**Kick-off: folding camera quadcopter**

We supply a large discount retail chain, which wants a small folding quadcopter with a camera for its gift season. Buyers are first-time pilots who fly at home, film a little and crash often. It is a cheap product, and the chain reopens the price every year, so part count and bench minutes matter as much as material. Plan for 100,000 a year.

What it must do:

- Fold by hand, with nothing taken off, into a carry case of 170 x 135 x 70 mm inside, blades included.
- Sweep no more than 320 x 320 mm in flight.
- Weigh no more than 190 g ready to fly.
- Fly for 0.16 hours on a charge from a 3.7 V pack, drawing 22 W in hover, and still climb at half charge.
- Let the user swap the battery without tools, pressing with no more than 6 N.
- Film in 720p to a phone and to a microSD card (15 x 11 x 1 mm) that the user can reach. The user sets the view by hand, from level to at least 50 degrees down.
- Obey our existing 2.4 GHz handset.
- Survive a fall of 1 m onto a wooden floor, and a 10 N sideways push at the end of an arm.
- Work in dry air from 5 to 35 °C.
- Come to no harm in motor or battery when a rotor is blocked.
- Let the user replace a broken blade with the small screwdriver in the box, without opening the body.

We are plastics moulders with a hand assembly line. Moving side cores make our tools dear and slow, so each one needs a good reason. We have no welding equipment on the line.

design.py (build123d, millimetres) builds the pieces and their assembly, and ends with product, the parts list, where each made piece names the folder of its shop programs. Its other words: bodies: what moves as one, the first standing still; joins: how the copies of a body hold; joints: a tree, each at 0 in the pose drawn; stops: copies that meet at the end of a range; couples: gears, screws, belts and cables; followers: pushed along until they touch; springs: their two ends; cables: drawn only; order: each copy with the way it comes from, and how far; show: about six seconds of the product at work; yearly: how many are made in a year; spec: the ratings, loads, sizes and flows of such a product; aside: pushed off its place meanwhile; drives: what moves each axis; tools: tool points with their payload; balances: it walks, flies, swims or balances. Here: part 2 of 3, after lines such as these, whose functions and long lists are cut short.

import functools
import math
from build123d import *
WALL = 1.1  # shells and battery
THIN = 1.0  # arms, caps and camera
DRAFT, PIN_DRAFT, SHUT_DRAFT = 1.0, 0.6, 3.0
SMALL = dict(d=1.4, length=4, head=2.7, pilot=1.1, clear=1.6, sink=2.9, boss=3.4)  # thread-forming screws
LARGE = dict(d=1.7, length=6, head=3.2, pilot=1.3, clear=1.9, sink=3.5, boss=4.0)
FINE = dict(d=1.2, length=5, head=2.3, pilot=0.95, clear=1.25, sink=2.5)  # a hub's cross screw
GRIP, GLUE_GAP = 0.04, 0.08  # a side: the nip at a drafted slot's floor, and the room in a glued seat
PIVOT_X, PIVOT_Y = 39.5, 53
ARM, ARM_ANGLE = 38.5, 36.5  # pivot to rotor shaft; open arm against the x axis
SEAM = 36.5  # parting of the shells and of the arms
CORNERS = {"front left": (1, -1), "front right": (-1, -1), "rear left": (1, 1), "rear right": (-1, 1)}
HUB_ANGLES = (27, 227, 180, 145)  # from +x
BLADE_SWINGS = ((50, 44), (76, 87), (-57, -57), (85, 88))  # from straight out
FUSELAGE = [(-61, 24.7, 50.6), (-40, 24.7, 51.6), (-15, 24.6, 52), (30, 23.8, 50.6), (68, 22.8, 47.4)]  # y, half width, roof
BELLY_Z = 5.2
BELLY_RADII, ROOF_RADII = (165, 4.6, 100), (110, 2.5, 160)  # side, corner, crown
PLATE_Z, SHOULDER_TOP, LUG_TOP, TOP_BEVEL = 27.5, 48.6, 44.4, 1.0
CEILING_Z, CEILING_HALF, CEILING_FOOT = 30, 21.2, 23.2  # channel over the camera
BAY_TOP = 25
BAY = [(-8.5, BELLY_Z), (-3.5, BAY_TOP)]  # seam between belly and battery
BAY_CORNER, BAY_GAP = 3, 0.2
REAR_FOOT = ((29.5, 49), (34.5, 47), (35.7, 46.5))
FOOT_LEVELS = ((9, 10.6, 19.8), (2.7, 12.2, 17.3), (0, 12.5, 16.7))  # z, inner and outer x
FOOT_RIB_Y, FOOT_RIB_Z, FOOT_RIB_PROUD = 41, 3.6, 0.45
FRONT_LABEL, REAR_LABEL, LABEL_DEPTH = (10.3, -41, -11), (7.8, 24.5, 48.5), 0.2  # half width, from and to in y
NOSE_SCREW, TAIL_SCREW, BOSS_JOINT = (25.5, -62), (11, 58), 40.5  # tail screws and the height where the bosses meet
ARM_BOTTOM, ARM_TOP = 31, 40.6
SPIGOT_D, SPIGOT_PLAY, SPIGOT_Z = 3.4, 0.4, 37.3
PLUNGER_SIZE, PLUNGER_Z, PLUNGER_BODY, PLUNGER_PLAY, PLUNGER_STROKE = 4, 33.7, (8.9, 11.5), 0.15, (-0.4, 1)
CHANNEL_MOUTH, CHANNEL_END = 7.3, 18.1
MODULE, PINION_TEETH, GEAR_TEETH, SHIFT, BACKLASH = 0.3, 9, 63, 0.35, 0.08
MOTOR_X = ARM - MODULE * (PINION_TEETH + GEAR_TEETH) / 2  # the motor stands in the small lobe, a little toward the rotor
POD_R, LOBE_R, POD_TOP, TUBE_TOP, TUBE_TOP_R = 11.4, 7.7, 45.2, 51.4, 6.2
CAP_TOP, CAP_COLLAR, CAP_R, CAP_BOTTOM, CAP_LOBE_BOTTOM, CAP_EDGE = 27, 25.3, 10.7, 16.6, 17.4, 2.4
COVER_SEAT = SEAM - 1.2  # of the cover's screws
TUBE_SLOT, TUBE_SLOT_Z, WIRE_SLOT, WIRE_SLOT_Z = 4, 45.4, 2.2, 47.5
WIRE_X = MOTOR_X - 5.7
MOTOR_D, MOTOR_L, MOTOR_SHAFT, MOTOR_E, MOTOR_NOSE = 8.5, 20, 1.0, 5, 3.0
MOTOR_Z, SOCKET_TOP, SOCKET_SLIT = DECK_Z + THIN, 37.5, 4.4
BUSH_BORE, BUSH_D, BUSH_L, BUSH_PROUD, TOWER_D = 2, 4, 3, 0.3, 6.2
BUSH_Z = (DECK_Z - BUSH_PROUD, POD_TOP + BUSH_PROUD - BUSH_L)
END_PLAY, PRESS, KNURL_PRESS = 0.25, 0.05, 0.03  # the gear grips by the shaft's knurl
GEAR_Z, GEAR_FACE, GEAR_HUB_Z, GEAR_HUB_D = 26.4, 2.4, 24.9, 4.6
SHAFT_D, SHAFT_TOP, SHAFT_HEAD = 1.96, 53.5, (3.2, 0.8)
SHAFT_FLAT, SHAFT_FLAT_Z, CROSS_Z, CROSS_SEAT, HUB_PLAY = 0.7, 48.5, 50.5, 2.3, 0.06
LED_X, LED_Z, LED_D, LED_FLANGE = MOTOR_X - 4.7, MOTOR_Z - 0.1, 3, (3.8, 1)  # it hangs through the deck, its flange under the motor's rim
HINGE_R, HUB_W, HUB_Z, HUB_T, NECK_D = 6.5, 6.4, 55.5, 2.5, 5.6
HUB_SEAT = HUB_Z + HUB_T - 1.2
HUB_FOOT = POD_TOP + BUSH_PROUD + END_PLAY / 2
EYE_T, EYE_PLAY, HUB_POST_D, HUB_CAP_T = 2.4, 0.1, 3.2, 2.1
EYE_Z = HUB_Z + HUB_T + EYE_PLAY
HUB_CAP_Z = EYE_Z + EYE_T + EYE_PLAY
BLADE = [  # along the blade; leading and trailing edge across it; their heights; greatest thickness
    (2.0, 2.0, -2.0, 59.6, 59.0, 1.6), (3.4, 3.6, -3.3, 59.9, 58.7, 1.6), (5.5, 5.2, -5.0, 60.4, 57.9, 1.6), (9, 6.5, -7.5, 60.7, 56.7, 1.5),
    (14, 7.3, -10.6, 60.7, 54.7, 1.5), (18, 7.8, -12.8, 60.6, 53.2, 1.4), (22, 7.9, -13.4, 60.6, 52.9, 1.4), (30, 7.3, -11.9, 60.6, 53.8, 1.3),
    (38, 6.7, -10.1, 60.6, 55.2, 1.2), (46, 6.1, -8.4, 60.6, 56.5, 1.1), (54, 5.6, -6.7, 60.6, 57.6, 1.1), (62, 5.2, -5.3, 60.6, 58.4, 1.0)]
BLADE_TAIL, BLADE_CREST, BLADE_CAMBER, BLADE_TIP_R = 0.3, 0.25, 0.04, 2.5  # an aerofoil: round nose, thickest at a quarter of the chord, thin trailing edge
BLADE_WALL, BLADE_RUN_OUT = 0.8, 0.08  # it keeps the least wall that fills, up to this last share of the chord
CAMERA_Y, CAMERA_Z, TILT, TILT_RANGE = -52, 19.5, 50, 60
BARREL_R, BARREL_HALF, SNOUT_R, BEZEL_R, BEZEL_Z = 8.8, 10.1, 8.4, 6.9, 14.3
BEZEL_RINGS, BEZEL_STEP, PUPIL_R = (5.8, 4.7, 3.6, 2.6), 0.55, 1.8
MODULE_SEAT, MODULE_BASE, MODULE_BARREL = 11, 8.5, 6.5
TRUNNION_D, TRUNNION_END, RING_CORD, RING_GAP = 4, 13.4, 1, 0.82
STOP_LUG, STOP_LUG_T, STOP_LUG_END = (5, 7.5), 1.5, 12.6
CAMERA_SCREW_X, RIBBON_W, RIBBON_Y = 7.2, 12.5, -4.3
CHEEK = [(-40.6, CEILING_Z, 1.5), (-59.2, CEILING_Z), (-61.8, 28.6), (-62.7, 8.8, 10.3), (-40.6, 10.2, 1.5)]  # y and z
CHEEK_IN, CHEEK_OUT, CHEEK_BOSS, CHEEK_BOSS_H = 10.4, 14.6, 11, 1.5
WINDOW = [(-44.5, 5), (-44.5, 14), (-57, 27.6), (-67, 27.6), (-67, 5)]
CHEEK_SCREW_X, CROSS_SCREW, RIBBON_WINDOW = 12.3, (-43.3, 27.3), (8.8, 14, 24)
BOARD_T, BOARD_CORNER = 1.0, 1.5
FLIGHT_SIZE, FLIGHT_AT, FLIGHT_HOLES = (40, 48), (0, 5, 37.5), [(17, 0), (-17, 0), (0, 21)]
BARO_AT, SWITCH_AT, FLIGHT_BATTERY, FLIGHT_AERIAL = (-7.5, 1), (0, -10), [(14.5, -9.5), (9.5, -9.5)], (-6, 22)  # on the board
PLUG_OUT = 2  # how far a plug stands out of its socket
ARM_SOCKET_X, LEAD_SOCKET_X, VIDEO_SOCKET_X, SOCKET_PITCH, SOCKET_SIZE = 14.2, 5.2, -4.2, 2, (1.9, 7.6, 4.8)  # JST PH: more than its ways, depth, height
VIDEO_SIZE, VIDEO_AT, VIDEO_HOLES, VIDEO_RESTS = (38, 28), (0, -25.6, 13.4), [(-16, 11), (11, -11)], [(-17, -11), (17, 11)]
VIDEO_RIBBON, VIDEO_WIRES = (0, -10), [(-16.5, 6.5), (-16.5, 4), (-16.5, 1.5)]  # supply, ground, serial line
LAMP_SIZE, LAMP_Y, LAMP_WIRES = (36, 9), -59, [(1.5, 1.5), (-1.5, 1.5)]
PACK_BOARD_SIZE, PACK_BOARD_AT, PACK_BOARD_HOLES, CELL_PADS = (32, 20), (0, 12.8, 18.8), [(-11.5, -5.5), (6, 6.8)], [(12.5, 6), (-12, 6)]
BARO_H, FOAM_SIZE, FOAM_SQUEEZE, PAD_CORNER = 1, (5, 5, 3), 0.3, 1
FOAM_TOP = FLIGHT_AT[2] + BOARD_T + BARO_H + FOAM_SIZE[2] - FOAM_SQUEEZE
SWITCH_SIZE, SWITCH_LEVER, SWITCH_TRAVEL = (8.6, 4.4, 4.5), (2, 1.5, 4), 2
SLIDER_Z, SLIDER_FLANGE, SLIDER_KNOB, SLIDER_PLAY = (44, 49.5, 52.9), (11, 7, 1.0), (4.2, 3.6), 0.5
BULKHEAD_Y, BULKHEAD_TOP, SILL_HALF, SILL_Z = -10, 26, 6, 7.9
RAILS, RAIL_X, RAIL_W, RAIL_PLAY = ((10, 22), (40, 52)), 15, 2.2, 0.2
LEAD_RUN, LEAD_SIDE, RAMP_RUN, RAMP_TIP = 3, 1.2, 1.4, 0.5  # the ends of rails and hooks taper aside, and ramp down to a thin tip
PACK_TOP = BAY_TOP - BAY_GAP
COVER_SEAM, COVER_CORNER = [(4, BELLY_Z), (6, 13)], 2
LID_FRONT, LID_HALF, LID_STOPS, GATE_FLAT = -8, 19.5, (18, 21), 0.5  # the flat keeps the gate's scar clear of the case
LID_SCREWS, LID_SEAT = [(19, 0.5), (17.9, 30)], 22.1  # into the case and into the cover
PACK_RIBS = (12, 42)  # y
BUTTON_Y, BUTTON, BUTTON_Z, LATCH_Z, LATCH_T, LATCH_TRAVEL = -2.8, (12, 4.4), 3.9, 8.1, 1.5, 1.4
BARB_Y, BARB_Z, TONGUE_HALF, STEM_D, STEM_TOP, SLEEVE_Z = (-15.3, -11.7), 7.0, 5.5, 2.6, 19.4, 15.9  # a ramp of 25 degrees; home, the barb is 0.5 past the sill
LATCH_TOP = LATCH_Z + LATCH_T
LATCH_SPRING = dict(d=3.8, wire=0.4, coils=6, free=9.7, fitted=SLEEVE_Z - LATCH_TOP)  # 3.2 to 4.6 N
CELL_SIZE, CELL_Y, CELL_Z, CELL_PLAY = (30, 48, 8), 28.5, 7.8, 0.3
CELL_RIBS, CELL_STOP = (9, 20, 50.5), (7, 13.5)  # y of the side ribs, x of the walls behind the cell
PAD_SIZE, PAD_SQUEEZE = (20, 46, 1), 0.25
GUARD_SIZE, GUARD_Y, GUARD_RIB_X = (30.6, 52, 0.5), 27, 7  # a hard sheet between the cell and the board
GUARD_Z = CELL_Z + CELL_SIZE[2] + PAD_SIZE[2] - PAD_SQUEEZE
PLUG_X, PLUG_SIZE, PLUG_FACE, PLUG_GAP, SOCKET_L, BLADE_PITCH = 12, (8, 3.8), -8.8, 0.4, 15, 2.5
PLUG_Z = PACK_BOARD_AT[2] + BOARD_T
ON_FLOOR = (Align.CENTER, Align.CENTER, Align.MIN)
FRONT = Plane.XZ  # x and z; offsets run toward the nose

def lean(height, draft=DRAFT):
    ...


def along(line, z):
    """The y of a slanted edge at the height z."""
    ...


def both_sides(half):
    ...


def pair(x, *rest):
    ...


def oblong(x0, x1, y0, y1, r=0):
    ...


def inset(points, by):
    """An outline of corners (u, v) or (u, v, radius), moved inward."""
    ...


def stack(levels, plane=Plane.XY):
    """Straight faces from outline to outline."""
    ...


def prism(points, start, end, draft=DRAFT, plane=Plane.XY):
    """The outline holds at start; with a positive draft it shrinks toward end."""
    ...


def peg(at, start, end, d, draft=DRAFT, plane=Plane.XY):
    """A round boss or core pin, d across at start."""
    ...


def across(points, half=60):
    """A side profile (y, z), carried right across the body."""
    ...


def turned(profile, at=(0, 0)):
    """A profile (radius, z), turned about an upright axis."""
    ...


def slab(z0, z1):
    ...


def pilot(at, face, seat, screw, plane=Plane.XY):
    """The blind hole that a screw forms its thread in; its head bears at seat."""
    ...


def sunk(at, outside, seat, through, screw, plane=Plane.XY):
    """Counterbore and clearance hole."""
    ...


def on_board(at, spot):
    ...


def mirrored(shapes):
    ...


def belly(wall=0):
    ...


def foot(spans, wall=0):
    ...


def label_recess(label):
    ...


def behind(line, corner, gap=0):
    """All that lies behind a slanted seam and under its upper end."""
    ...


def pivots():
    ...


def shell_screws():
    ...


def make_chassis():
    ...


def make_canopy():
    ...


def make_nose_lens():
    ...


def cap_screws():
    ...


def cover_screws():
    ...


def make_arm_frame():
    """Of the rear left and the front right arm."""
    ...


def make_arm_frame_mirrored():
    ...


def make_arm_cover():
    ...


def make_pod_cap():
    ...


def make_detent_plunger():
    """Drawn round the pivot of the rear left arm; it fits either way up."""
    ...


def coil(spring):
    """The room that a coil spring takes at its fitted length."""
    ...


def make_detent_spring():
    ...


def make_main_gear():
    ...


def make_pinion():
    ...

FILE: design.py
def shaft_profile(d=SHAFT_D):
    """Headed under the gear, and knurled in it."""
    head, low = SHAFT_HEAD[0] / 2, GEAR_HUB_Z - SHAFT_HEAD[1]
    return [(0, low), (head - 0.2, low), (head, low + 0.2), (head, GEAR_HUB_Z), (d / 2, GEAR_HUB_Z), (d / 2, SHAFT_TOP - 0.35), (d / 2 - 0.35, SHAFT_TOP), (0, SHAFT_TOP)]


def make_rotor_shaft():
    with BuildPart() as shaft:
        with BuildSketch(Plane.XZ):
            Polygon(*shaft_profile(), align=None)
        revolve(axis=Axis.Z)
        add(prism(oblong(-SHAFT_D, SHAFT_D, -SHAFT_D, -SHAFT_FLAT), SHAFT_FLAT_Z, SHAFT_TOP, 0), mode=Mode.SUBTRACT)
        add(peg((0, CROSS_Z), SHAFT_D, -SHAFT_D, FINE["clear"], 0, FRONT), mode=Mode.SUBTRACT)
    return shaft.part


# ---- Rotor
def hub_core():
    return peg((0, 0), HUB_Z + HUB_T + 0.1, SHAFT_TOP + THIN, 2.6)


def hub_bore():
    """Blind, with a flat; the shaft's end on its floor sets the end play."""
    r, flat = (SHAFT_D + HUB_PLAY) / 2, SHAFT_FLAT + HUB_PLAY / 2
    key = across([(-flat, SHAFT_TOP + 1), (-flat, SHAFT_FLAT_Z + 0.8), (-r - 0.2, SHAFT_FLAT_Z + 0.1), (-r - 0.2, SHAFT_TOP + 1)], 2)
    return turned([(0, HUB_FOOT), (r + 0.3, HUB_FOOT), (r, HUB_FOOT + 0.4), (r, SHAFT_TOP), (0, SHAFT_TOP)]) - key


def hub_cross_hole():
    """The cross screw forms its thread in both walls of the neck."""
    return peg((0, CROSS_Z), CROSS_SEAT, 20, FINE["sink"], -PIN_DRAFT, FRONT) + peg((0, CROSS_Z), CROSS_SEAT + 1, -NECK_D / 2 - 0.2, FINE["pilot"], 0, FRONT)


def make_hub():
    with BuildPart() as hub:
        with BuildSketch(Plane.XY.offset(HUB_Z)):
            SlotCenterToCenter(2 * HINGE_R, HUB_W)
        extrude(amount=HUB_T)
        fillet(hub.faces().sort_by(Axis.Z)[0].edges(), 0.4)
        add(peg((0, 0), HUB_Z, HUB_FOOT, NECK_D))
        add([hub_bore(), hub_cross_hole()], mode=Mode.SUBTRACT)
        add(hub_core(), mode=Mode.SUBTRACT)
        add([sunk(at, HUB_Z - 1, HUB_SEAT, HUB_CAP_Z, SMALL) for at in pair(HINGE_R, 0)], mode=Mode.SUBTRACT)
    return hub.part


def hub_cap_pilots():
    return [pilot(at, HUB_Z + HUB_T, HUB_SEAT, SMALL) for at in pair(HINGE_R, 0)]


def make_hub_cap():
    seat = HUB_Z + HUB_T
    with BuildPart() as cap:
        with BuildSketch(Plane.XY.offset(HUB_CAP_Z)):
            SlotCenterToCenter(2 * HINGE_R, HUB_W)
        extrude(amount=HUB_CAP_T)
        fillet(cap.faces().sort_by(Axis.Z)[-1].edges(), 0.9)
        with Locations(*pair(HINGE_R, 0, seat)):
            Cylinder(HUB_POST_D / 2, HUB_CAP_Z - seat, align=ON_FLOOR)
        with Locations((0, 0, seat)):
            Cylinder(HINGE_R - HUB_W / 2 - 0.4, HUB_CAP_Z - seat, align=ON_FLOOR)
            Cylinder(1.7, HUB_CAP_Z - seat, align=ON_FLOOR, mode=Mode.SUBTRACT)
        add(hub_cap_pilots(), mode=Mode.SUBTRACT)
    return cap.part


def on_camber(row, u):
    """A point of one section's middle line; u runs from 0 at the leading edge to 1 at the trailing edge."""
    x, front, back, high, low, _ = row
    return Vector(x, front + (back - front) * u, high + (low - high) * u + 4 * u * (1 - u) * BLADE_CAMBER * max(front - back - 6, 0))


def aerofoil(row):
    thick, knee = row[-1], 1 - BLADE_RUN_OUT
    spots = (0.01, 0.04, 0.12, BLADE_CREST, 0.5, 0.75, knee)
    nose = lambda u: thick * math.sqrt(1 - (1 - u / BLADE_CREST) ** 2)
    back = lambda u: thick - (thick - BLADE_WALL) * ((u - BLADE_CREST) / (knee - BLADE_CREST)) ** 2
    skin = lambda s: [on_camber(row, u) + (0, 0, s * (nose if u < BLADE_CREST else back)(u) / 2) for u in spots]
    points = [*reversed(skin(1)), on_camber(row, 0), *skin(-1)]
    steps = [*[-math.sqrt(u) for u in reversed(spots)], 0, *[math.sqrt(u) for u in spots]]
    tail = [points[-1], *[on_camber(row, 1) + (0, 0, s * BLADE_TAIL / 2) for s in (-1, 1)], points[0]]
    return Wire([Edge.make_spline(points, parameters=steps), *[Edge.make_line(a, b) for a, b in zip(tail, tail[1:])]])


def blade_loft(sections):
    """The root flares out to the widest section, and the outer panel tapers from there."""
    widest = max(range(len(BLADE)), key=lambda k: BLADE[k][1] - BLADE[k][2])
    return Solid.make_loft(sections[:widest + 1]) + Solid.make_loft(sections[widest:])


def blade_plan():
    """Rounds the two corners of the tip."""
    (x0, f0, b0, *_), (x1, f1, b1, *_) = BLADE[-2:]
    tip = x1 - 0.05
    return prism([(-5, -20), (x0 - 1, -20), (x0 - 1, b0 - 0.5), (tip, b1 + 0.15, BLADE_TIP_R), (tip, f1 - 0.15, BLADE_TIP_R), (x0 - 1, f0 + 0.4), (x0 - 1, 20), (-5, 20)], 50, 65, 0)


def make_blade_anticlockwise():
    with BuildPart() as blade:
        add(blade_loft([aerofoil(row) for row in BLADE]) & blade_plan())
        with Locations((0, 0, EYE_Z)):
            Cylinder(HUB_W / 2, EYE_T, align=ON_FLOOR)
            Cylinder(HUB_POST_D / 2 + EYE_PLAY, EYE_T, align=ON_FLOOR, mode=Mode.SUBTRACT)
    return blade.part


def make_blade_clockwise():
    with BuildPart() as blade:
        add(make_blade_anticlockwise().mirror(Plane.XZ))
    return blade.part


# ---- Camera: it tilts about x and looks along z
def camera_place(tilt=TILT):
    return Location((0, CAMERA_Y, CAMERA_Z), (90 + tilt, 0, 0))


def barrel(way, wall):
    half = BARREL_HALF - wall
    drum_half = peg((0, 0), -half, half, 2 * (BARREL_R - wall), 0, Plane.YZ)
    return drum_half & prism(oblong(-half, half, -20, 20), -way * bool(wall), way * 20)


def trunnions(way):
    return (peg((0, 0), -TRUNNION_END, TRUNNION_END, TRUNNION_D, 0, Plane.YZ) & slab(*sorted((0, way * 5))))


@functools.cache
def camera_room(wall):
    deepest = BEZEL_Z - len(BEZEL_RINGS) * BEZEL_STEP
    snout = [(0, -1), (SNOUT_R - wall + 0.1, -1), (BEZEL_R - wall + 0.1, BEZEL_Z - wall * 1.2), (BEZEL_RINGS[-1], deepest - wall * 1.1), (0, deepest - wall * 1.1)]
    return barrel(1, wall) + turned(snout)


def make_camera_front():
    steps = [p for k, r in enumerate(BEZEL_RINGS) for p in ((r, BEZEL_Z - k * BEZEL_STEP), (r - 0.1, BEZEL_Z - (k + 1) * BEZEL_STEP))]
    with BuildPart() as front:
        add([barrel(1, 0), trunnions(1), turned([(0, 0), (SNOUT_R, 0), (BEZEL_R, BEZEL_Z, 0.4), *steps, (0, steps[-1][1])])])
        add(camera_room(THIN), mode=Mode.SUBTRACT)
        add(peg((0, 0), MODULE_SEAT - 1.5, BEZEL_Z, MODULE_BARREL + 2, -DRAFT) & camera_room(THIN / 2))  # the module's seat
        add([peg((0, 0), 0, MODULE_SEAT, MODULE_BARREL + 2 * GLUE_GAP, 0), peg((0, 0), 0, BEZEL_Z, 2 * PUPIL_R, 0)], mode=Mode.SUBTRACT)
        for x, y in pair(CAMERA_SCREW_X, 0):
            add((peg((x, y), 0, BEZEL_Z, SMALL["boss"] - 0.2, -PIN_DRAFT) + prism(oblong(x, 1.5 * x, -1.2, 1.2), 0, BEZEL_Z, -PIN_DRAFT)) & camera_room(THIN / 2))
            add(pilot((x, y), 0, -THIN, SMALL), mode=Mode.SUBTRACT)
    return front.part


def camera_back_holes():
    ribbon = prism(oblong(-RIBBON_W / 2 - 0.5, RIBBON_W / 2 + 0.5, RIBBON_Y - 0.9, RIBBON_Y + 0.9), -4, -10, 0)
    return [sunk(at, -10, -THIN, 0.2, SMALL) for at in pair(CAMERA_SCREW_X, 0)] + [ribbon]


def make_camera_back():
    with BuildPart() as back:
        add([barrel(-1, 0), trunnions(-1)])
        add(mirrored([prism(oblong(BARREL_HALF - 0.5, STOP_LUG_END, -STOP_LUG[1], -STOP_LUG[0]), 0, -STOP_LUG_T, 0)]))
        add(barrel(-1, THIN), mode=Mode.SUBTRACT)
        add([peg(at, 0, -10, SMALL["sink"] + 1.8, -PIN_DRAFT) & barrel(-1, THIN / 2) for at in pair(CAMERA_SCREW_X, 0)])
        add(camera_back_holes(), mode=Mode.SUBTRACT)
    return back.part


@functools.cache
def cheek_room(wall):
    """With no wall, the outside of the left cheek."""
    start, top = -bool(wall), CHEEK_OUT - wall
    boss = peg((CAMERA_Y, CAMERA_Z + 0.5), top - 0.3, top + CHEEK_BOSS_H, CHEEK_BOSS + 0.3 - 2 * wall, 20, Plane.YZ)
    return prism(inset(CHEEK, wall), start, top, PIN_DRAFT, Plane.YZ) + boss


def cheek_windows():
    half, low, high = RIBBON_WINDOW
    return [prism(WINDOW, -0.5, CHEEK_IN, SHUT_DRAFT, Plane.YZ), prism(oblong(CHEEK[0][0] - 3, CHEEK[0][0] + 2, low, high), -0.5, half, SHUT_DRAFT, Plane.YZ)]


def cheek_pilot():
    return pilot((CHEEK_SCREW_X, CAMERA_Y), CEILING_Z, CEILING_Z + WALL, SMALL)


def cheek(boss_d):
    inside, axis = cheek_room(WALL / 2), (CAMERA_Y, CAMERA_Z)
    with BuildPart() as half:
        add(cheek_room(0))
        add(cheek_room(WALL), mode=Mode.SUBTRACT)
        add(cheek_windows(), mode=Mode.SUBTRACT)
        add(peg(axis, BARREL_HALF + RING_GAP, 20, TRUNNION_D + 2.4, -DRAFT, Plane.YZ) & inside)
        for tilt, z0 in ((0, 0), (TILT_RANGE, -STOP_LUG_T - THIN)):  # the tilt's stops
            add(camera_place(tilt) * prism(oblong(-11, -2.8, z0, z0 + THIN), BARREL_HALF + RING_GAP, 20, 0, Plane.YZ) & inside)
        add(peg(axis, 0, TRUNNION_END + 0.4, TRUNNION_D + 0.2, 0, Plane.YZ), mode=Mode.SUBTRACT)
        add(prism(oblong(CAMERA_Y - 1.7, CAMERA_Y + 1.7, CEILING_Z - 4.7, CEILING_Z), CHEEK_IN, 20, -PIN_DRAFT, Plane.YZ) & inside)
        add(prism([(CROSS_SCREW[0] - boss_d / 2, CROSS_SCREW[1] - boss_d / 2, boss_d / 2 - 0.1), (-38, CROSS_SCREW[1] - boss_d / 2), (-38, 32), (CROSS_SCREW[0] - boss_d / 2, 32)], 0, 20, -PIN_DRAFT, Plane.YZ) & inside)
        add(cheek_pilot(), mode=Mode.SUBTRACT)
    return half.part


def cross_screw_pilot():
    return pilot(CROSS_SCREW, 0, -WALL, SMALL, Plane.YZ)


def cross_screw_hole(left):
    """What is formed from the outside, as it lies in the left cheek."""
    if left:
        return peg(CROSS_SCREW, SMALL["length"] + 1, 20, 2, -PIN_DRAFT, Plane.YZ)
    return sunk(CROSS_SCREW, 20, WALL, -0.2, SMALL, Plane.YZ)


def make_cheek_left():
    with BuildPart() as half:
        add(cheek(SMALL["boss"] + 0.4))
        add([cross_screw_hole(True), cross_screw_pilot()], mode=Mode.SUBTRACT)
    return half.part


def make_cheek_right():
    with BuildPart() as half:
        add((cheek(SMALL["sink"] + 1.8) - cross_screw_hole(False)).mirror(Plane.YZ))
    return half.part


# ---- Battery
def pack_half_width(y, z):
    """Inside of the belly's side wall."""
    (y0, w0, _), (y1, w1, _) = next((a, b) for a, b in zip(FUSELAGE, FUSELAGE[1:]) if y <= b[0])
    return w0 + (w1 - w0) * (y - y0) / (y1 - y0) - lean(SEAM - z) - (SEAM - z) ** 2 / (2 * BELLY_RADII[0]) - WALL


def button_plan(grow=0):
    long, wide = BUTTON[0] / 2 + grow, BUTTON[1] / 2 + grow
    return oblong(-long, long, BUTTON_Y - wide, BUTTON_Y + wide, wide - 0.3)


def pack_boss(at, web_top, inside):
    x, y = at
    return (peg(at, LID_SEAT, BELLY_Z, SMALL["boss"], -PIN_DRAFT) + prism(oblong(x, x + 5, y - 1.1, y + 1.1), web_top, BELLY_Z, -PIN_DRAFT)) & inside


def make_pack_case():
    inside, pack = belly(WALL / 2), behind(BAY, BAY_CORNER, BAY_GAP)
    with BuildPart() as case:
        add((belly() - belly(WALL)) & pack)
        add(prism(button_plan(0.15 + THIN), LATCH_Z, BELLY_Z, 0) & inside)  # guides the latch
        add(mirrored([pack_boss(LID_SCREWS[0], LID_SEAT - 0.3, inside)]))
        (x, y), face = LID_SCREWS[0], CELL_Y - CELL_SIZE[1] / 2 - CELL_PLAY - 0.1  # the wall ahead of the cell runs from boss to boss
        add(prism(both_sides([(x + 0.5, face), (x + 0.5, y), (x - 0.5, y), (x - 0.5, face - WALL)]), GUARD_Z - 0.1, BELLY_Z, -PIN_DRAFT) & inside)
        for y in PACK_RIBS:  # the lid rests on these
            x = pack_half_width(y, COVER_SEAM[1][1] + 2)
            add(mirrored([prism(oblong(x, 26, y - 0.5, y + 0.5), PACK_TOP - WALL, COVER_SEAM[1][1], -PIN_DRAFT) & inside]))
        add(behind(COVER_SEAM, COVER_CORNER), mode=Mode.SUBTRACT)
        add(prism(button_plan(0.15), 0, LATCH_Z + 1, 0), mode=Mode.SUBTRACT)
        add([pilot(at, LID_SEAT, LID_SEAT + WALL, SMALL) for at in pair(*LID_SCREWS[0])], mode=Mode.SUBTRACT)
    return case.part


def pack_cover_room(wall):
    return belly(wall) + mirrored([foot(REAR_FOOT, wall)])


def foot_rib():
    """On the outer face of a rear foot."""
    (z0, _, x0), (z1, _, x1), _ = FOOT_LEVELS
    face = lambda z: x1 + (x0 - x1) * (z - z1) / (z0 - z1)
    return stack([(z, oblong(face(z) - 0.5, face(z) + FOOT_RIB_PROUD, FOOT_RIB_Y - half, FOOT_RIB_Y + half)) for z, half in ((FOOT_RIB_Z, 0.4), (z0, 0.55))])


def make_pack_cover():
    inside, rim = belly(WALL / 2), COVER_SEAM[1][1]
    with BuildPart() as cover:
        add(belly() + mirrored([foot(REAR_FOOT) + foot_rib()]))
        add(label_recess(REAR_LABEL), mode=Mode.SUBTRACT)
        add(pack_cover_room(WALL), mode=Mode.SUBTRACT)
        add(behind(COVER_SEAM, COVER_CORNER) - across([(-5, -5), *[(along(COVER_SEAM, z) + 0.12, z) for z in (-5, 20)], (-5, 20)]), mode=Mode.INTERSECT)
        add(mirrored([pack_boss(LID_SCREWS[1], rim - 0.3, pack_cover_room(WALL / 2))]))
        add(prism(oblong(-PAD_SIZE[0] / 2 - 0.5, PAD_SIZE[0] / 2 + 0.5, CELL_Y - PAD_SIZE[1] / 2, CELL_Y + PAD_SIZE[1] / 2), CELL_Z - PAD_SIZE[2], BELLY_Z, 0) & inside)  # the cell's flat bed
        (x0, x1), face = CELL_STOP, CELL_Y + CELL_SIZE[1] / 2 + CELL_PLAY + 0.1  # walls behind the cell, with its leads between them
        add(mirrored([prism([(x0, face), (x1, face), (x1, 65), (x1 - WALL, 65), (x1 - WALL, face + WALL), (x0, face + WALL)], rim - 0.3, BELLY_Z, -PIN_DRAFT) & inside]))
        for y in CELL_RIBS:  # locate the cell and the case
            rib = prism(oblong(CELL_SIZE[0] / 2 + CELL_PLAY + 0.1, 26, y - 0.5, y + 0.5), rim + 1.5, BELLY_Z, -PIN_DRAFT)
            add(mirrored([rib & (inside & slab(0, rim)), rib & prism(oblong(0, pack_half_width(y, rim) - 0.1, y - 2, y + 2), rim - 1, rim + 2, 0)]))
        add([pilot(at, LID_SEAT, LID_SEAT + WALL, SMALL) for at in pair(*LID_SCREWS[1])], mode=Mode.SUBTRACT)
    return cover.part


def hook_windows():
    """Open under each hook; their roofs form the ramps at the hooks' front ends."""
    x, hook, windows = RAIL_X - RAIL_W - RAIL_PLAY, BAY_TOP + WALL + RAIL_PLAY / 2, []
    for y0, y1 in RAILS:
        shaft = prism(inset(oblong(x, RAIL_X, y0 + 0.7, y1 - 0.7), lean(WALL, SHUT_DRAFT)), hook + WALL, PACK_TOP - WALL - 0.2, -SHUT_DRAFT)
        tip = hook + WALL - RAMP_TIP
        windows.append(shaft & across([(y0, tip), (y0 + 1, tip), (y0 + 1 + RAMP_RUN, hook), (y1, hook), (y1, 20), (y0, 20)]))
    return mirrored(windows)


def lid_holes():
    """Holes that are formed from above."""
    holes = [sunk(at, PACK_TOP + 1, LID_SEAT + WALL, LID_SEAT - 0.2, SMALL) for spot in LID_SCREWS for at in pair(*spot)]
    half = PLUG_SIZE[0] / 2 + 0.15
    return [*holes, prism(oblong(PLUG_X - half, PLUG_X + half, LID_FRONT - 1, LID_FRONT + 2.5), PLUG_Z - 0.1, PACK_TOP + 1, -SHUT_DRAFT)]


def make_pack_lid():
    under, hook = PACK_TOP - WALL, BAY_TOP + WALL + RAIL_PLAY / 2
    with BuildPart() as lid:
        plan = section(belly(WALL + 0.15), Plane.XY.offset(under), mode=Mode.PRIVATE)
        tapered = both_sides([(LID_STOPS[1], LID_FRONT), (LID_STOPS[1] + 3, LID_FRONT + 11), (LID_STOPS[1] + 3, plan.bounding_box().max.Y - GATE_FLAT)])  # its front enters the belly clear of the walls
        add(extrude(plan, WALL, dir=(0, 0, 1), mode=Mode.PRIVATE) & prism(tapered, 0, 30, 0))
        add(prism(oblong(-LID_HALF, LID_HALF, LID_FRONT, LID_FRONT + WALL + 0.25), under, LATCH_TOP + LATCH_TRAVEL, 0.52))  # its edge stops the latch
        add(prism(oblong(-18, 18, 59.3, 59.3 + WALL), PACK_TOP, PLATE_Z - BAY_GAP, 0))  # closes the bay behind
        x = RAIL_X - RAIL_W - RAIL_PLAY
        for y0, y1 in RAILS:  # hooks, tapered at the front
            edge = RAIL_X - RAIL_PLAY
            add(mirrored([prism(oblong(x - WALL, x, y0 + 1, y1 - 1), PACK_TOP, hook, 0)]))
            add(mirrored([prism([(x - WALL, y0 + 1), (edge - LEAD_SIDE, y0 + 1), (edge, y0 + 1 + LEAD_RUN), (edge, y1 - 1), (x - WALL, y1 - 1)], hook, hook + WALL, 0)]))
        add(across([(LID_FRONT - 1, PACK_TOP - 1), (LID_FRONT + 2, PACK_TOP + 0.5), (LID_FRONT - 1, PACK_TOP + 0.5)], LID_STOPS[0] - 0.2), mode=Mode.SUBTRACT)  # leads under the rails
        add(mirrored([prism(oblong(*LID_STOPS, BULKHEAD_Y + lean(BULKHEAD_TOP - under, 0.52), LID_FRONT + 1), under, PACK_TOP, 0)]))  # home, these meet the bulkhead before the socket meets the plug
        ahead, aft = PACK_BOARD_AT[1] - PACK_BOARD_SIZE[1] / 2 - 0.6, PACK_BOARD_AT[1] + PACK_BOARD_SIZE[1] / 2 + 3  # ribs round the board press the guard, and so the cell, down
        ribs = [oblong(-14, 6.5, ahead - WALL, ahead), *[oblong(u - WALL / 2, u + WALL / 2, aft, CELL_Y + PAD_SIZE[1] / 2) for u in (GUARD_RIB_X, -GUARD_RIB_X)]]
        add([prism(rib, GUARD_Z + GUARD_SIZE[2], under, -PIN_DRAFT) for rib in ribs])
        add(hook_windows(), mode=Mode.SUBTRACT)
        add([peg(at, LID_SEAT, PACK_TOP - 0.2, SMALL["sink"] + 2 * THIN, 0) for spot in LID_SCREWS for at in pair(*spot)])
        add(peg((0, BUTTON_Y), SLEEVE_Z, under, STEM_D + 2.5, -PIN_DRAFT))
        add(peg((0, BUTTON_Y), under, SLEEVE_Z, STEM_D + 0.15, -PIN_DRAFT), mode=Mode.SUBTRACT)
        for spot in PACK_BOARD_HOLES:
            add(peg(on_board(PACK_BOARD_AT, spot), PLUG_Z, under, SMALL["boss"], -DRAFT))
            add(pilot(on_board(PACK_BOARD_AT, spot), PLUG_Z, PACK_BOARD_AT[2], SMALL), mode=Mode.SUBTRACT)
        add(lid_holes(), mode=Mode.SUBTRACT)
    return lid.part


def latch_pockets():
    return mirrored([prism(oblong(1.5, BUTTON[0] / 2 - 1.2, BUTTON_Y - 1.1, BUTTON_Y + 1.1, 0.8), LATCH_Z + 2, BUTTON_Z + WALL, PIN_DRAFT)])


def make_latch():
    top = LATCH_TOP
    with BuildPart() as latch:
        add(stack([(LATCH_Z, button_plan()), (BUTTON_Z + 0.5, button_plan(-lean(LATCH_Z - BUTTON_Z))), (BUTTON_Z, button_plan(-0.5))]))
        add(prism(button_plan(THIN), LATCH_Z, top, 0))
        add(across([(BUTTON_Y, LATCH_Z), (BARB_Y[1], LATCH_Z), (BARB_Y[1], BARB_Z), (BARB_Y[1] - 0.6, BARB_Z), (BARB_Y[0], LATCH_Z + 0.3), (BARB_Y[0], top), (BUTTON_Y, top)], TONGUE_HALF))
        add(peg((0, BUTTON_Y), top, STEM_TOP, STEM_D, PIN_DRAFT))
        add(latch_pockets(), mode=Mode.SUBTRACT)
    return latch.part


def make_latch_spring():
    return coil(LATCH_SPRING)


def pad(size):
    with BuildPart() as foam:
        with BuildSketch():
            RectangleRounded(*size[:2], PAD_CORNER)
        extrude(amount=size[2])
    return foam.part


def make_cell_pad():
    return pad(PAD_SIZE)


def make_cell_guard():
    return pad(GUARD_SIZE)


def make_barometer_foam():
    return pad(FOAM_SIZE)


# ---- Boards and the power slider
def board(size, holes=()):
    with BuildPart() as bare:
        with BuildSketch():
            RectangleRounded(*size, BOARD_CORNER)
            for at, d in holes:
                with Locations(at):
                    Circle(d / 2, mode=Mode.SUBTRACT)
        extrude(amount=BOARD_T)
    return bare.part


def switch_legs():
    """Place on the flight board and hole of each."""
    return [((SWITCH_AT[0], SWITCH_AT[1] + y), d) for y, d in ((-2, 0.9), (0, 0.9), (2, 0.9), (-4.1, 1.5), (4.1, 1.5))]

def make_flight_board():
    return board(FLIGHT_SIZE, [(at, SMALL["clear"]) for at in FLIGHT_HOLES] + switch_legs())


def make_video_board():
    return board(VIDEO_SIZE, [(at, SMALL["clear"]) for at in VIDEO_HOLES])


def make_lamp_board():
    return board(LAMP_SIZE)


def make_pack_board():
    return board(PACK_BOARD_SIZE, [(at, SMALL["clear"]) for at in PACK_BOARD_HOLES])


def make_slider():
    (low, flange, top), (long, wide, thick), (x, y) = SLIDER_Z, SLIDER_FLANGE, (v / 2 for v in SLIDER_KNOB)
    grip = FLIGHT_AT[2] + BOARD_T + SWITCH_SIZE[2] + SWITCH_LEVER[2]
    with BuildPart() as slider:
        with BuildSketch(Plane.XY.offset(flange)):
            RectangleRounded(long, wide, 1)
        extrude(amount=thick)
        add([prism(oblong(-x, x, -y, y, 0.6), flange, low), prism(oblong(-x, x, -y, y, 0.6), flange + thick, top)])
        x, y = ((v - PRESS) / 2 for v in SWITCH_LEVER[:2])
        add([prism(oblong(-x, x, -y, y), low, grip, 0), peg((0, 0), grip, top - THIN, 1.3, PIN_DRAFT)], mode=Mode.SUBTRACT)
    return slider.part


# ---- Bought parts
def make_screw(screw):
    r, head, length = screw["d"] / 2, screw["head"] / 2, screw["length"]
    high = 0.83 * screw["d"]
    with BuildPart() as part:
        with BuildSketch(Plane.XZ):
            Polygon((0, -length), (0.15, -length), (r, -length + 1.6 * r), (r, 0), (head, 0), (head, 0.58 * high), (0.7 * head, high), (0, high), align=None)
        revolve(axis=Axis.Z)
        with Locations((0, 0, high)), PolarLocations(0, 2, angular_range=180):
            Box(1.1 * head, 0.3 * head, high, mode=Mode.SUBTRACT)
    return part.part


def make_motor_can():
    with BuildPart() as can:
        with Locations((0, 0, -MOTOR_L / 2)):
            Cylinder(MOTOR_D / 2, MOTOR_L)
        fillet(can.edges().group_by(Axis.Z)[-1], 0.4)
        with Locations((0, 0, 0.2)):
            Cylinder(MOTOR_NOSE / 2, 0.6)
        with Locations((0, 0, -MOTOR_L)):
            Cylinder(MOTOR_D / 2 - 0.5, 0.8, mode=Mode.SUBTRACT)
        with Locations((0, 0, 0.5)):
            Hole(MOTOR_SHAFT / 2 + 0.03, MOTOR_L - 1.5)
    return can.part


def make_motor_shaft():
    with BuildPart() as shaft:
        with Locations((0, 0, 3 - MOTOR_L)):
            Cylinder(MOTOR_SHAFT / 2, MOTOR_E + MOTOR_L - 3, align=ON_FLOOR)
        chamfer(shaft.edges().group_by(Axis.Z)[-1], 0.1)
    return shaft.part


def make_bush():
    with BuildPart() as bush:
        Cylinder(BUSH_D / 2, BUSH_L, align=ON_FLOOR)
        chamfer(bush.edges().filter_by(GeomType.CIRCLE), 0.15)
        Hole(BUSH_BORE / 2)
    return bush.part


def make_led():
    with BuildPart() as led:
        add(turned([(0, 0), (LED_FLANGE[0] / 2, 0), (LED_FLANGE[0] / 2, LED_FLANGE[1]), (LED_D / 2, LED_FLANGE[1]), (LED_D / 2, 5.2, 1.4), (0, 5.2)]))
        with Locations(*pair(1.25, 0, -2)):
            Box(0.5, 0.5, 4)
    return led.part


def make_o_ring():
    with BuildPart() as ring:
        Torus((TRUNNION_D + RING_CORD) / 2, RING_CORD / 2)
    return ring.part


def make_camera_module():
    with BuildPart() as unit:
        with Locations((0, 0, MODULE_SEAT - 7)):
            Box(MODULE_BASE, MODULE_BASE, 3.5, align=ON_FLOOR)
            Cylinder(MODULE_BARREL / 2, 7, align=ON_FLOOR)
            Cylinder(PUPIL_R - 0.1, 8, align=ON_FLOOR)
        with Locations((0, 0, MODULE_SEAT + 0.3)):
            Sphere(1.1)
    return unit.part


def make_cell():
    with BuildPart() as cell:
        Box(*CELL_SIZE, align=ON_FLOOR)
        fillet(cell.edges().filter_by(Axis.Y), 2)
    return cell.part


def make_battery_plug():
    wide, high = PLUG_SIZE
    with BuildPart() as plug:
        for y0, y1, extra in ((BULKHEAD_Y - 3.4, BULKHEAD_Y - 1.15, 1), (BULKHEAD_Y - 1.15, BULKHEAD_Y + 0.15, 0), (BULKHEAD_Y + 0.15, PLUG_FACE, 1)):
            add(prism(oblong(-wide / 2 - extra, wide / 2 + extra, y0, y1), 0, high, 0))
        with Locations((0, PLUG_FACE - 1, high / 2)), GridLocations(BLADE_PITCH, 0, 3, 1):
            Box(0.6, 11, 2.2)
    return plug.part


def make_battery_socket():
    wide, high = PLUG_SIZE
    with BuildPart() as socket:
        add(prism(oblong(-wide / 2, wide / 2, PLUG_FACE, PLUG_FACE + SOCKET_L), 0, high, 0))
        with Locations((0, PLUG_FACE, high / 2)), GridLocations(BLADE_PITCH, 0, 3, 1):
            Box(0.62, 10, 2.6, mode=Mode.SUBTRACT)
    return socket.part


def make_switch_body():
    long, wide, high = SWITCH_SIZE
    with BuildPart() as body:
        Box(long, wide, high, align=ON_FLOOR)
        with Locations((0, 0, high)):
            Box(SWITCH_LEVER[0] + SWITCH_TRAVEL, SWITCH_LEVER[1] + 0.2, 2, mode=Mode.SUBTRACT)
        for (_, y), d in switch_legs():
            with Locations((y - SWITCH_AT[1], 0, -1.5)):
                Box(*((0.6, 0.4) if d < 1 else (0.3, 1.1)), 3)
    return body.part


def make_switch_lever():
    with BuildPart() as lever:
        with Locations((-SWITCH_TRAVEL / 2, 0, SWITCH_SIZE[2] - 0.95)):
            Box(*SWITCH_LEVER[:2], SWITCH_LEVER[2] + 0.95, align=ON_FLOOR)
    return lever.part


def lead_socket(ways):
    """Side entry; its mouth lies on y = 0 and faces +y."""
    extra, deep, high = SOCKET_SIZE
    half = (ways * SOCKET_PITCH + extra) / 2
    with BuildPart() as socket:
        add(prism(oblong(-half, half, -deep, 0), 0, high, 0))
        add(prism(oblong(-half + 0.5, half - 0.5, 2.5 - deep, 1), 0.6, high - 0.7, 0), mode=Mode.SUBTRACT)
        add(prism(oblong(-0.6, 0.6, 2.5 - deep, 1), high - 1, high, 0), mode=Mode.SUBTRACT)
    return socket.part


def lead_plug(ways):
    extra, deep, high = SOCKET_SIZE
    half = (ways * SOCKET_PITCH + extra) / 2
    with BuildPart() as plug:
        add(prism(oblong(-half + 0.48, half - 0.48, 2.5 - deep, 0), 0.6, high - 0.7, 0))
        add(prism(oblong(-half, half, 0, PLUG_OUT), 0.3, high - 0.3, 0))
        add(prism(oblong(-0.5, 0.5, 2.5 - deep, 0), high - 1, high - 0.2, 0))  # key
    return plug.part


def make_arm_socket():
    return lead_socket(4)


def make_arm_plug():
    return lead_plug(4)


def make_lead_socket():
    return lead_socket(2)


def make_lead_plug():
    return lead_plug(2)


def make_video_socket():
    return lead_socket(3)


def make_video_plug():
    return lead_plug(3)


# ---- Places
UP, DOWN = (0, 0, 1), (0, 0, -1)
UPSIDE_DOWN = Rot(180, 0, 0)
SIGNS = list(CORNERS.values())
ARM_PLACES = [Location((sx * PIVOT_X, sy * PIVOT_Y, 0), (0, 0, 90 - sx * (90 - ARM_ANGLE) if sy > 0 else sx * (90 - ARM_ANGLE) - 90)) for sx, sy in SIGNS]
MOTOR_PLACES = [arm * Pos(MOTOR_X, 0, MOTOR_Z) * UPSIDE_DOWN for arm in ARM_PLACES]
SHAFT_PLACES = [arm * Pos(ARM, 0) * Rot(0, 0, 180 + 180 / GEAR_TEETH) for arm in ARM_PLACES]
HUB_PLACES = [Location(shaft.position, (0, 0, angle)) for shaft, angle in zip(SHAFT_PLACES, HUB_ANGLES)]
BLADE_PLACES = [[hub * Rot(0, 0, 180 * k) * Pos(HINGE_R, 0) * Rot(0, 0, swing) for k, swing in enumerate(swings)] for hub, swings in zip(HUB_PLACES, BLADE_SWINGS)]
DETENT_PLACES = [Location((sx * PIVOT_X, sy * PIVOT_Y, PLUNGER_Z), (0, 0, 90 - 90 * sx)) for sx, sy in SIGNS]
FLIGHT_TOP = FLIGHT_AT[2] + BOARD_T
SOCKET_PLACES = [Location((*on_board(FLIGHT_AT, (x, sy * FLIGHT_SIZE[1] / 2)), FLIGHT_TOP), (0, 0, 90 - 90 * sy)) for x, sy in [(sx * ARM_SOCKET_X, sy) for sx, sy in SIGNS] + [(LEAD_SOCKET_X, -1), (VIDEO_SOCKET_X, -1)]]
SWITCH_PLACE = Location((*on_board(FLIGHT_AT, SWITCH_AT), FLIGHT_TOP), (0, 0, 90))
LEVER_PLACE = SWITCH_PLACE * Pos(-SWITCH_TRAVEL / 2, 0)
LAMP_PLACE = Location((0, LAMP_Y, SEAM + LAMP_SIZE[1] / 2), (90, 0, 0))
SPRING_FOOT = (0, BUTTON_Y, LATCH_TOP)

if __name__ == "__main__":
    fine, small, large = make_screw(FINE), make_screw(SMALL), make_screw(LARGE)
    frame, cover, cap, plunger, can, spindle, pinion = make_arm_frame(), make_arm_cover(), make_pod_cap(), make_detent_plunger(), make_motor_can(), make_motor_shaft(), make_pinion()
    gear, shaft, bush, led, hub, hub_cap, ring = make_main_gear(), make_rotor_shaft(), make_bush(), make_led(), make_hub(), make_hub_cap(), make_o_ring()
    anticlockwise, clockwise, mirrored_frame = make_blade_anticlockwise(), make_blade_clockwise(), make_arm_frame_mirrored()
    assembly = Compound(children=[
        Location() * make_chassis(),  # Chassis-1
        Location() * make_canopy(),  # Canopy-1
        Location() * make_nose_lens(),  # Nose lens-1
        *[Pos(*at, SPIGOT_Z - WALL) * UPSIDE_DOWN * large for at in pivots()],  # Shell screw
        *[Pos(*at, BOSS_JOINT - WALL) * UPSIDE_DOWN * large for at in shell_screws()],  # Shell screw
        *[place * plunger for place in DETENT_PLACES],  # Detent plunger
        *[place * Pos(-CHANNEL_END, 0) * Rot(0, 90, 0) * make_detent_spring() for place in DETENT_PLACES],  # Detent spring
        *[place * frame for place, (sx, sy) in zip(ARM_PLACES, SIGNS) if sx == sy],  # Arm frame
        *[place * mirrored_frame for place, (sx, sy) in zip(ARM_PLACES, SIGNS) if sx != sy],  # Arm frame mirrored
        *[place * cover for place in ARM_PLACES],  # Arm cover
        *[place * cap for place in ARM_PLACES],  # Pod cap
        *[place * Pos(*at, COVER_SEAT) * UPSIDE_DOWN * small for place in ARM_PLACES for at in cover_screws()],  # Arm screw
        *[place * Pos(*at, CAP_TOP - THIN) * UPSIDE_DOWN * small for place in ARM_PLACES for at in cap_screws()],  # Cap screw
        *[place * Pos(LED_X, 0, LED_Z) * Rot(0, 0, 90) * UPSIDE_DOWN * led for place in ARM_PLACES],  # Pod LED
        *[place * Pos(0, 0, z) * bush for place in SHAFT_PLACES for z in BUSH_Z],  # Bush
        *[place * can for place in MOTOR_PLACES],  # Motor can
        *[place * spindle for place in MOTOR_PLACES],  # Motor shaft
        *[place * Pos(MOTOR_X, 0) * pinion for place in ARM_PLACES],  # Pinion
        *[place * gear for place in SHAFT_PLACES],  # Main gear
        *[place * shaft for place in HUB_PLACES],  # Rotor shaft
        *[place * hub for place in HUB_PLACES],  # Rotor hub
        *[place * hub_cap for place in HUB_PLACES],  # Hub cap
        *[place * Pos(*at, HUB_SEAT) * UPSIDE_DOWN * small for place in HUB_PLACES for at in pair(HINGE_R, 0)],  # Hub screw
        *[place * Location((0, -CROSS_SEAT, CROSS_Z), (90, 0, 0)) * fine for place in HUB_PLACES],  # Cross screw
        *[place * anticlockwise for places, (sx, sy) in zip(BLADE_PLACES, SIGNS) for place in places if sx == sy],  # Propeller blade CCW
        *[place * clockwise for places, (sx, sy) in zip(BLADE_PLACES, SIGNS) for place in places if sx != sy],  # Propeller blade CW
        camera_place() * make_camera_front(),  # Camera front-1
        camera_place() * make_camera_back(),  # Camera back-1
        camera_place() * make_camera_module(),  # Camera module-1
        *[camera_place() * Pos(*at, -THIN) * UPSIDE_DOWN * small for at in pair(CAMERA_SCREW_X, 0)],  # Camera screw
        *[Location(at, (0, 90, 0)) * ring for at in pair(BARREL_HALF + RING_GAP / 2, CAMERA_Y, CAMERA_Z)],  # Friction ring
        Location() * make_cheek_left(),  # Camera cheek left-1
        Location() * make_cheek_right(),  # Camera cheek right-1
        Location((-WALL, *CROSS_SCREW), (0, -90, 0)) * small,  # Cheek screw-1
        *[Pos(*at) * small for at in pair(CHEEK_SCREW_X, CAMERA_Y, CEILING_Z + WALL)],  # Cheek screw
        Pos(*VIDEO_AT) * make_video_board(),  # Video board-1
        *[Pos(*on_board(VIDEO_AT, at), VIDEO_AT[2] + BOARD_T) * small for at in VIDEO_HOLES],  # Board screw
        Pos(*FLIGHT_AT) * make_flight_board(),  # Flight board-1
        *[Pos(*on_board(FLIGHT_AT, at), FLIGHT_TOP) * small for at in FLIGHT_HOLES],  # Board screw
        Pos(*on_board(FLIGHT_AT, BARO_AT), FOAM_TOP - FOAM_SIZE[2]) * make_barometer_foam(),  # Barometer foam-1
        *[place * make_arm_socket() for place in SOCKET_PLACES[:4]],  # Arm socket
        *[place * make_arm_plug() for place in SOCKET_PLACES[:4]],  # Arm plug
        SOCKET_PLACES[4] * make_lead_socket(),  # Lead socket-1
        SOCKET_PLACES[4] * make_lead_plug(),  # Lead plug-1
        SOCKET_PLACES[5] * make_video_socket(),  # Video socket-1
        SOCKET_PLACES[5] * make_video_plug(),  # Video plug-1
        SWITCH_PLACE * make_switch_body(),  # Power switch body-1
        SWITCH_PLACE * make_switch_lever(),  # Power switch lever-1
        LEVER_PLACE * Pos(0, 0, -FLIGHT_TOP) * make_slider(),  # Power slider-1
        LAMP_PLACE * make_lamp_board(),  # Lamp board-1
        Pos(PLUG_X, 0, PLUG_Z) * make_battery_plug(),  # Battery plug-1
        Location() * make_pack_case(),  # Pack case-1
        Location() * make_pack_cover(),  # Pack cover-1
        Location() * make_pack_lid(),  # Pack lid-1
        Location() * make_latch(),  # Latch-1
        Pos(*SPRING_FOOT) * make_latch_spring(),  # Latch spring-1
        *[Pos(0, CELL_Y, z) * make_cell_pad() for z in (CELL_Z - PAD_SIZE[2], CELL_Z + CELL_SIZE[2])],  # Cell pad
        Pos(0, CELL_Y, CELL_Z) * make_cell(),  # Battery cell-1
        Pos(0, GUARD_Y, GUARD_Z) * make_cell_guard(),  # Cell guard-1
        Pos(*PACK_BOARD_AT) * make_pack_board(),  # Protection board-1
        Pos(PLUG_X, PLUG_GAP, PLUG_Z) * make_battery_socket(),  # Battery socket-1
        *[Pos(*on_board(PACK_BOARD_AT, at), PACK_BOARD_AT[2]) * UPSIDE_DOWN * small for at in PACK_BOARD_HOLES],  # Pack screw
        *[Pos(*at, LID_SEAT + WALL) * small for spot in LID_SCREWS for at in pair(*spot)],  # Pack screw
    ])


# ---- The product
def copies(name, *numbers):
    return [f"{name}-{n}" for n in numbers]


def share(name, k, each):
    """The copies that belong to arm k."""
    return copies(name, *range(k * each + 1, (k + 1) * each + 1))


def put(names, way=None, travel=30):
    return {"put": [names] if isinstance(names, str) else names, **({"from": list(way), "travel": travel} if way else {})}


def moulded(name, material="ABS", finish="#26282d plastic", **more):
    return {name: {"folder": name.lower().replace(" ", "_"), "material": material, "finish": finish, **more}}


def way_point(body, place, at, heading):
    origin = place.position
    return [body, list((place * Pos(*at)).position), list(((place * Pos(*heading)).position - origin).normalized())]


def plug_end(place, x, way=-1):
    return way_point("frame", place, (x, PLUG_OUT, SOCKET_SIZE[2] / 2), (0, way, 0))


def arm_cables(k):
    """A motor pair and a lamp pair run inside the beam and round the far side of the fold's sleeve. Folding winds 10 mm on the sleeve, out of a bow of 15 mm before the plug."""
    (sx, sy), arm, place, cables = SIGNS[k], f"{list(CORNERS)[k]} arm", ARM_PLACES[k], []
    side = sx * sy
    for n, (d, z) in enumerate(((0.8, 38.9), (0.8, 38.1), (0.6, 37.4), (0.6, 36.9))):
        v = 0.45 * (-1) ** n
        if n < 2:
            start = [((MOTOR_X - 1, v, MOTOR_Z + MOTOR_L - 0.3), (-1, 0, 0.8)), ((MOTOR_X - 3.3, v, TUBE_TOP - 0.2), (-1, 0, 0)), ((WIRE_X, v, WIRE_SLOT_Z + 1), DOWN),
                     ((WIRE_X, v, ARM_TOP + 0.4), DOWN), ((WIRE_X - 4, v, z - 0.6), (-1, 0, 0))]
        else:  # soldered to the LED's legs, under sleeves
            start = [((LED_X, 2.8 * v, LED_Z + 4), UP), ((LED_X - 4, 2 * v, z), (-1, 0, 0))]
        root = [((8, 0, z), (-1, 0, 0)), ((4.3, side * 2.2, z), (-0.6, side, 0)), ((0, side * 4.6, z), (-1, 0, 0))]
        bow = [((PIVOT_X - 3.6, PIVOT_Y + 3, z), (-0.8, -1)), ((PIVOT_X - 11, PIVOT_Y - 4, z + 0.6), (-1, -0.4)), ((ARM_SOCKET_X, PIVOT_Y - 2.5, z + 1.4), (-1, 0)), ((ARM_SOCKET_X - 6.5, PIVOT_Y - 8.5, z + 1.8), (0, -1)), ((ARM_SOCKET_X - 2, PIVOT_Y - 15.5, z + 2), (0.6, -1))]
        body = [((sx * x, sy * y, high), (sx * u, sy * w, 0)) for (x, y, high), (u, w) in bow]
        through = [way_point(arm, place, *p) for p in start + root] + [way_point("frame", Location(), *p) for p in body]
        cables.append({"d": d, "finish": "black pvc", "through": [*through, plug_end(SOCKET_PLACES[k], (1.5 - n) * SOCKET_PITCH)]})
    return cables


def body_cables():
    here, cables = Location(), []
    run = lambda d, finish, points: cables.append({"d": d, "finish": finish, "through": points})
    for k, finish in enumerate(("red pvc", "black pvc")):
        s, (x, y) = 1 - 2 * k, on_board(FLIGHT_AT, FLIGHT_BATTERY[k])
        run(1.4, finish, [way_point("frame", here, *p) for p in [((PLUG_X + s * BLADE_PITCH, PLUG_FACE - 6.5, PLUG_Z + PLUG_SIZE[1] / 2), (0, -1, 0)), ((x, -19.8, 26.3), UP),
                                                                 ((x, -14, 31), (0, 1, 0)), ((x, y, FLIGHT_AT[2]), UP)]])
        x, y = on_board(PACK_BOARD_AT, CELL_PADS[k])
        run(1.4, finish, [way_point("battery", here, *p) for p in [((s * 5, CELL_Y + CELL_SIZE[1] / 2, CELL_Z + 3), (0, 1, 0)), ((s * 5.5, CELL_Y + CELL_SIZE[1] / 2 + 4.5, CELL_Z + 7.5), (0.3 * s, 0, 1)),
                                                                   ((s * 10.5, CELL_Y + CELL_SIZE[1] / 2 - 1, PLUG_Z + 0.8), (0.2 * s, -1, 0)), ((x, y, PLUG_Z + 0.6), (0, -1, 0))]])
        run(0.8, finish, [plug_end(SOCKET_PLACES[4], s, 1), way_point("frame", LAMP_PLACE, (*LAMP_WIRES[k], 0), UP)])
    for k, finish in enumerate(("red pvc", "black pvc", "yellow pvc")):
        run(0.8, finish, [plug_end(SOCKET_PLACES[5], (1 - k) * SOCKET_PITCH, 1), way_point("frame", here, (-11 + k, -28 - k, 32), DOWN), way_point("frame", Pos(*VIDEO_AT), (*VIDEO_WIRES[k], BOARD_T), DOWN)])
    wall, slot = CHEEK[0][0], VIDEO_AT[2] + BOARD_T + 0.5
    loop = [((0, wall, 22), (0, 1, 0)), ((0, wall + 5, 23), (0, 1, 0)), ((0, wall + 7.5, 20.5), DOWN), ((0, wall + 5, 18), (0, -1, 0)), ((0, wall, 17.7), (0, -1, 0)), ((0, wall - 1.5, 16.3), DOWN), ((0, wall, slot), (0, 1, 0))]
    run(0.25, "amber film", [way_point("camera", camera_place(), (0, -MODULE_BASE / 2 + 0.8, MODULE_SEAT - 7), DOWN), way_point("camera", camera_place(), (0, RIBBON_Y, -BARREL_R + 1.3), DOWN),
                             *[way_point("frame", here, *p) for p in loop], way_point("frame", Pos(*VIDEO_AT), (VIDEO_RIBBON[0], VIDEO_RIBBON[1] - 3, BOARD_T + 0.5), (0, 1, 0))])
    run(0.6, "white pvc", [way_point("frame", Pos(*FLIGHT_AT), (*FLIGHT_AERIAL, BOARD_T), (0, 1, 1)), way_point("frame", Pos(*FLIGHT_AT), (FLIGHT_AERIAL[0], FLIGHT_AERIAL[1] + 30, 5), (0, 1, 0))])
    return cables


bodies = {"frame": ["Chassis-1"], "camera": ["Camera front-1", "Camera back-1", "Camera module-1", *copies("Camera screw", 1, 2), *copies("Friction ring", 1, 2)],
          "battery": ["Pack case-1", "Pack cover-1", "Pack lid-1", "Latch spring-1", "Cell pad-1", "Cell pad-2", "Battery cell-1", "Cell guard-1", "Protection board-1", "Battery socket-1", *share("Pack screw", 0, 6)],
          "latch": ["Latch-1"], "slider": ["Power switch lever-1", "Power slider-1"]}
joints = [
    {"name": "camera tilt", "type": "hinge", "on": "frame", "moves": "camera", "at": [0, CAMERA_Y, CAMERA_Z], "axis": [1, 0, 0], "range": [-TILT, TILT_RANGE - TILT], "holds_by": ["Friction ring-1", "Camera cheek left-1"]},
    {"name": "battery slide", "type": "slide", "on": "frame", "moves": "battery", "at": [0, CELL_Y, BAY_TOP], "axis": [0, 1, 0], "range": [0, 70], "comes_out": True, "after": {"latch": LATCH_TRAVEL}, "holds_by": ["Latch-1", "Chassis-1"]},
    {"name": "latch", "type": "slide", "on": "battery", "moves": "latch", "at": list(SPRING_FOOT), "axis": [0, 0, 1], "range": [0, LATCH_TRAVEL]},
    {"name": "power", "type": "slide", "on": "frame", "moves": "slider", "at": list(LEVER_PLACE.position), "axis": [0, 1, 0], "range": [0, SWITCH_TRAVEL], "holds_by": ["Power switch lever-1", "Power switch body-1"]}]
stops = [{"joint": "camera tilt", "at": at, "between": ["Camera back-1", "Camera cheek left-1"]} for at in joints[0]["range"]]
stops += [{"joint": "battery slide", "at": 0, "between": ["Pack lid-1", "Chassis-1"]}, {"joint": "latch", "at": 0, "between": ["Latch-1", "Pack case-1"]}, {"joint": "latch", "at": LATCH_TRAVEL, "between": ["Latch-1", "Pack lid-1"]}]
stops += [{"joint": "power", "at": at, "between": ["Power switch lever-1", "Power switch body-1"]} for at in (0, SWITCH_TRAVEL)]
# The pads stick by their own adhesive. The barometer's foam has adhesive only on top, toward the canopy's post: its bare, open cells lie on the sensor's port
joins = [["Camera module-1", "Camera front-1", "glue"], ["Lamp board-1", "Chassis-1", "press"], ["Battery plug-1", "Chassis-1", "glue"], ["Barometer foam-1", "Canopy-1", "glue"],
         ["Power switch body-1", "Flight board-1", "solder"], ["Power slider-1", "Power switch lever-1", "press"], ["Battery socket-1", "Protection board-1", "solder"],
         ["Cell pad-1", "Pack cover-1", "glue"], ["Battery cell-1", "Cell pad-1", "glue"], ["Cell pad-2", "Battery cell-1", "glue"], ["Cell guard-1", "Cell pad-2", "glue"]]
for kind, count in (("Arm", 4), ("Lead", 1), ("Video", 1)):  # the plugs hold by their friction catch and pull out again by hand
    for n in range(1, count + 1):
        joins += [[f"{kind} socket-{n}", "Flight board-1", "solder"], [f"{kind} plug-{n}", f"{kind} socket-{n}", "press"]]
springs = [{"copy": "Latch spring-1", "from": ["latch", list(SPRING_FOOT)], "to": ["battery", [0, BUTTON_Y, SLEEVE_Z]]}]
couples, followers, drives, groups, straight, spin, stow, fold = [], [], [], [], {}, {}, {}, {}
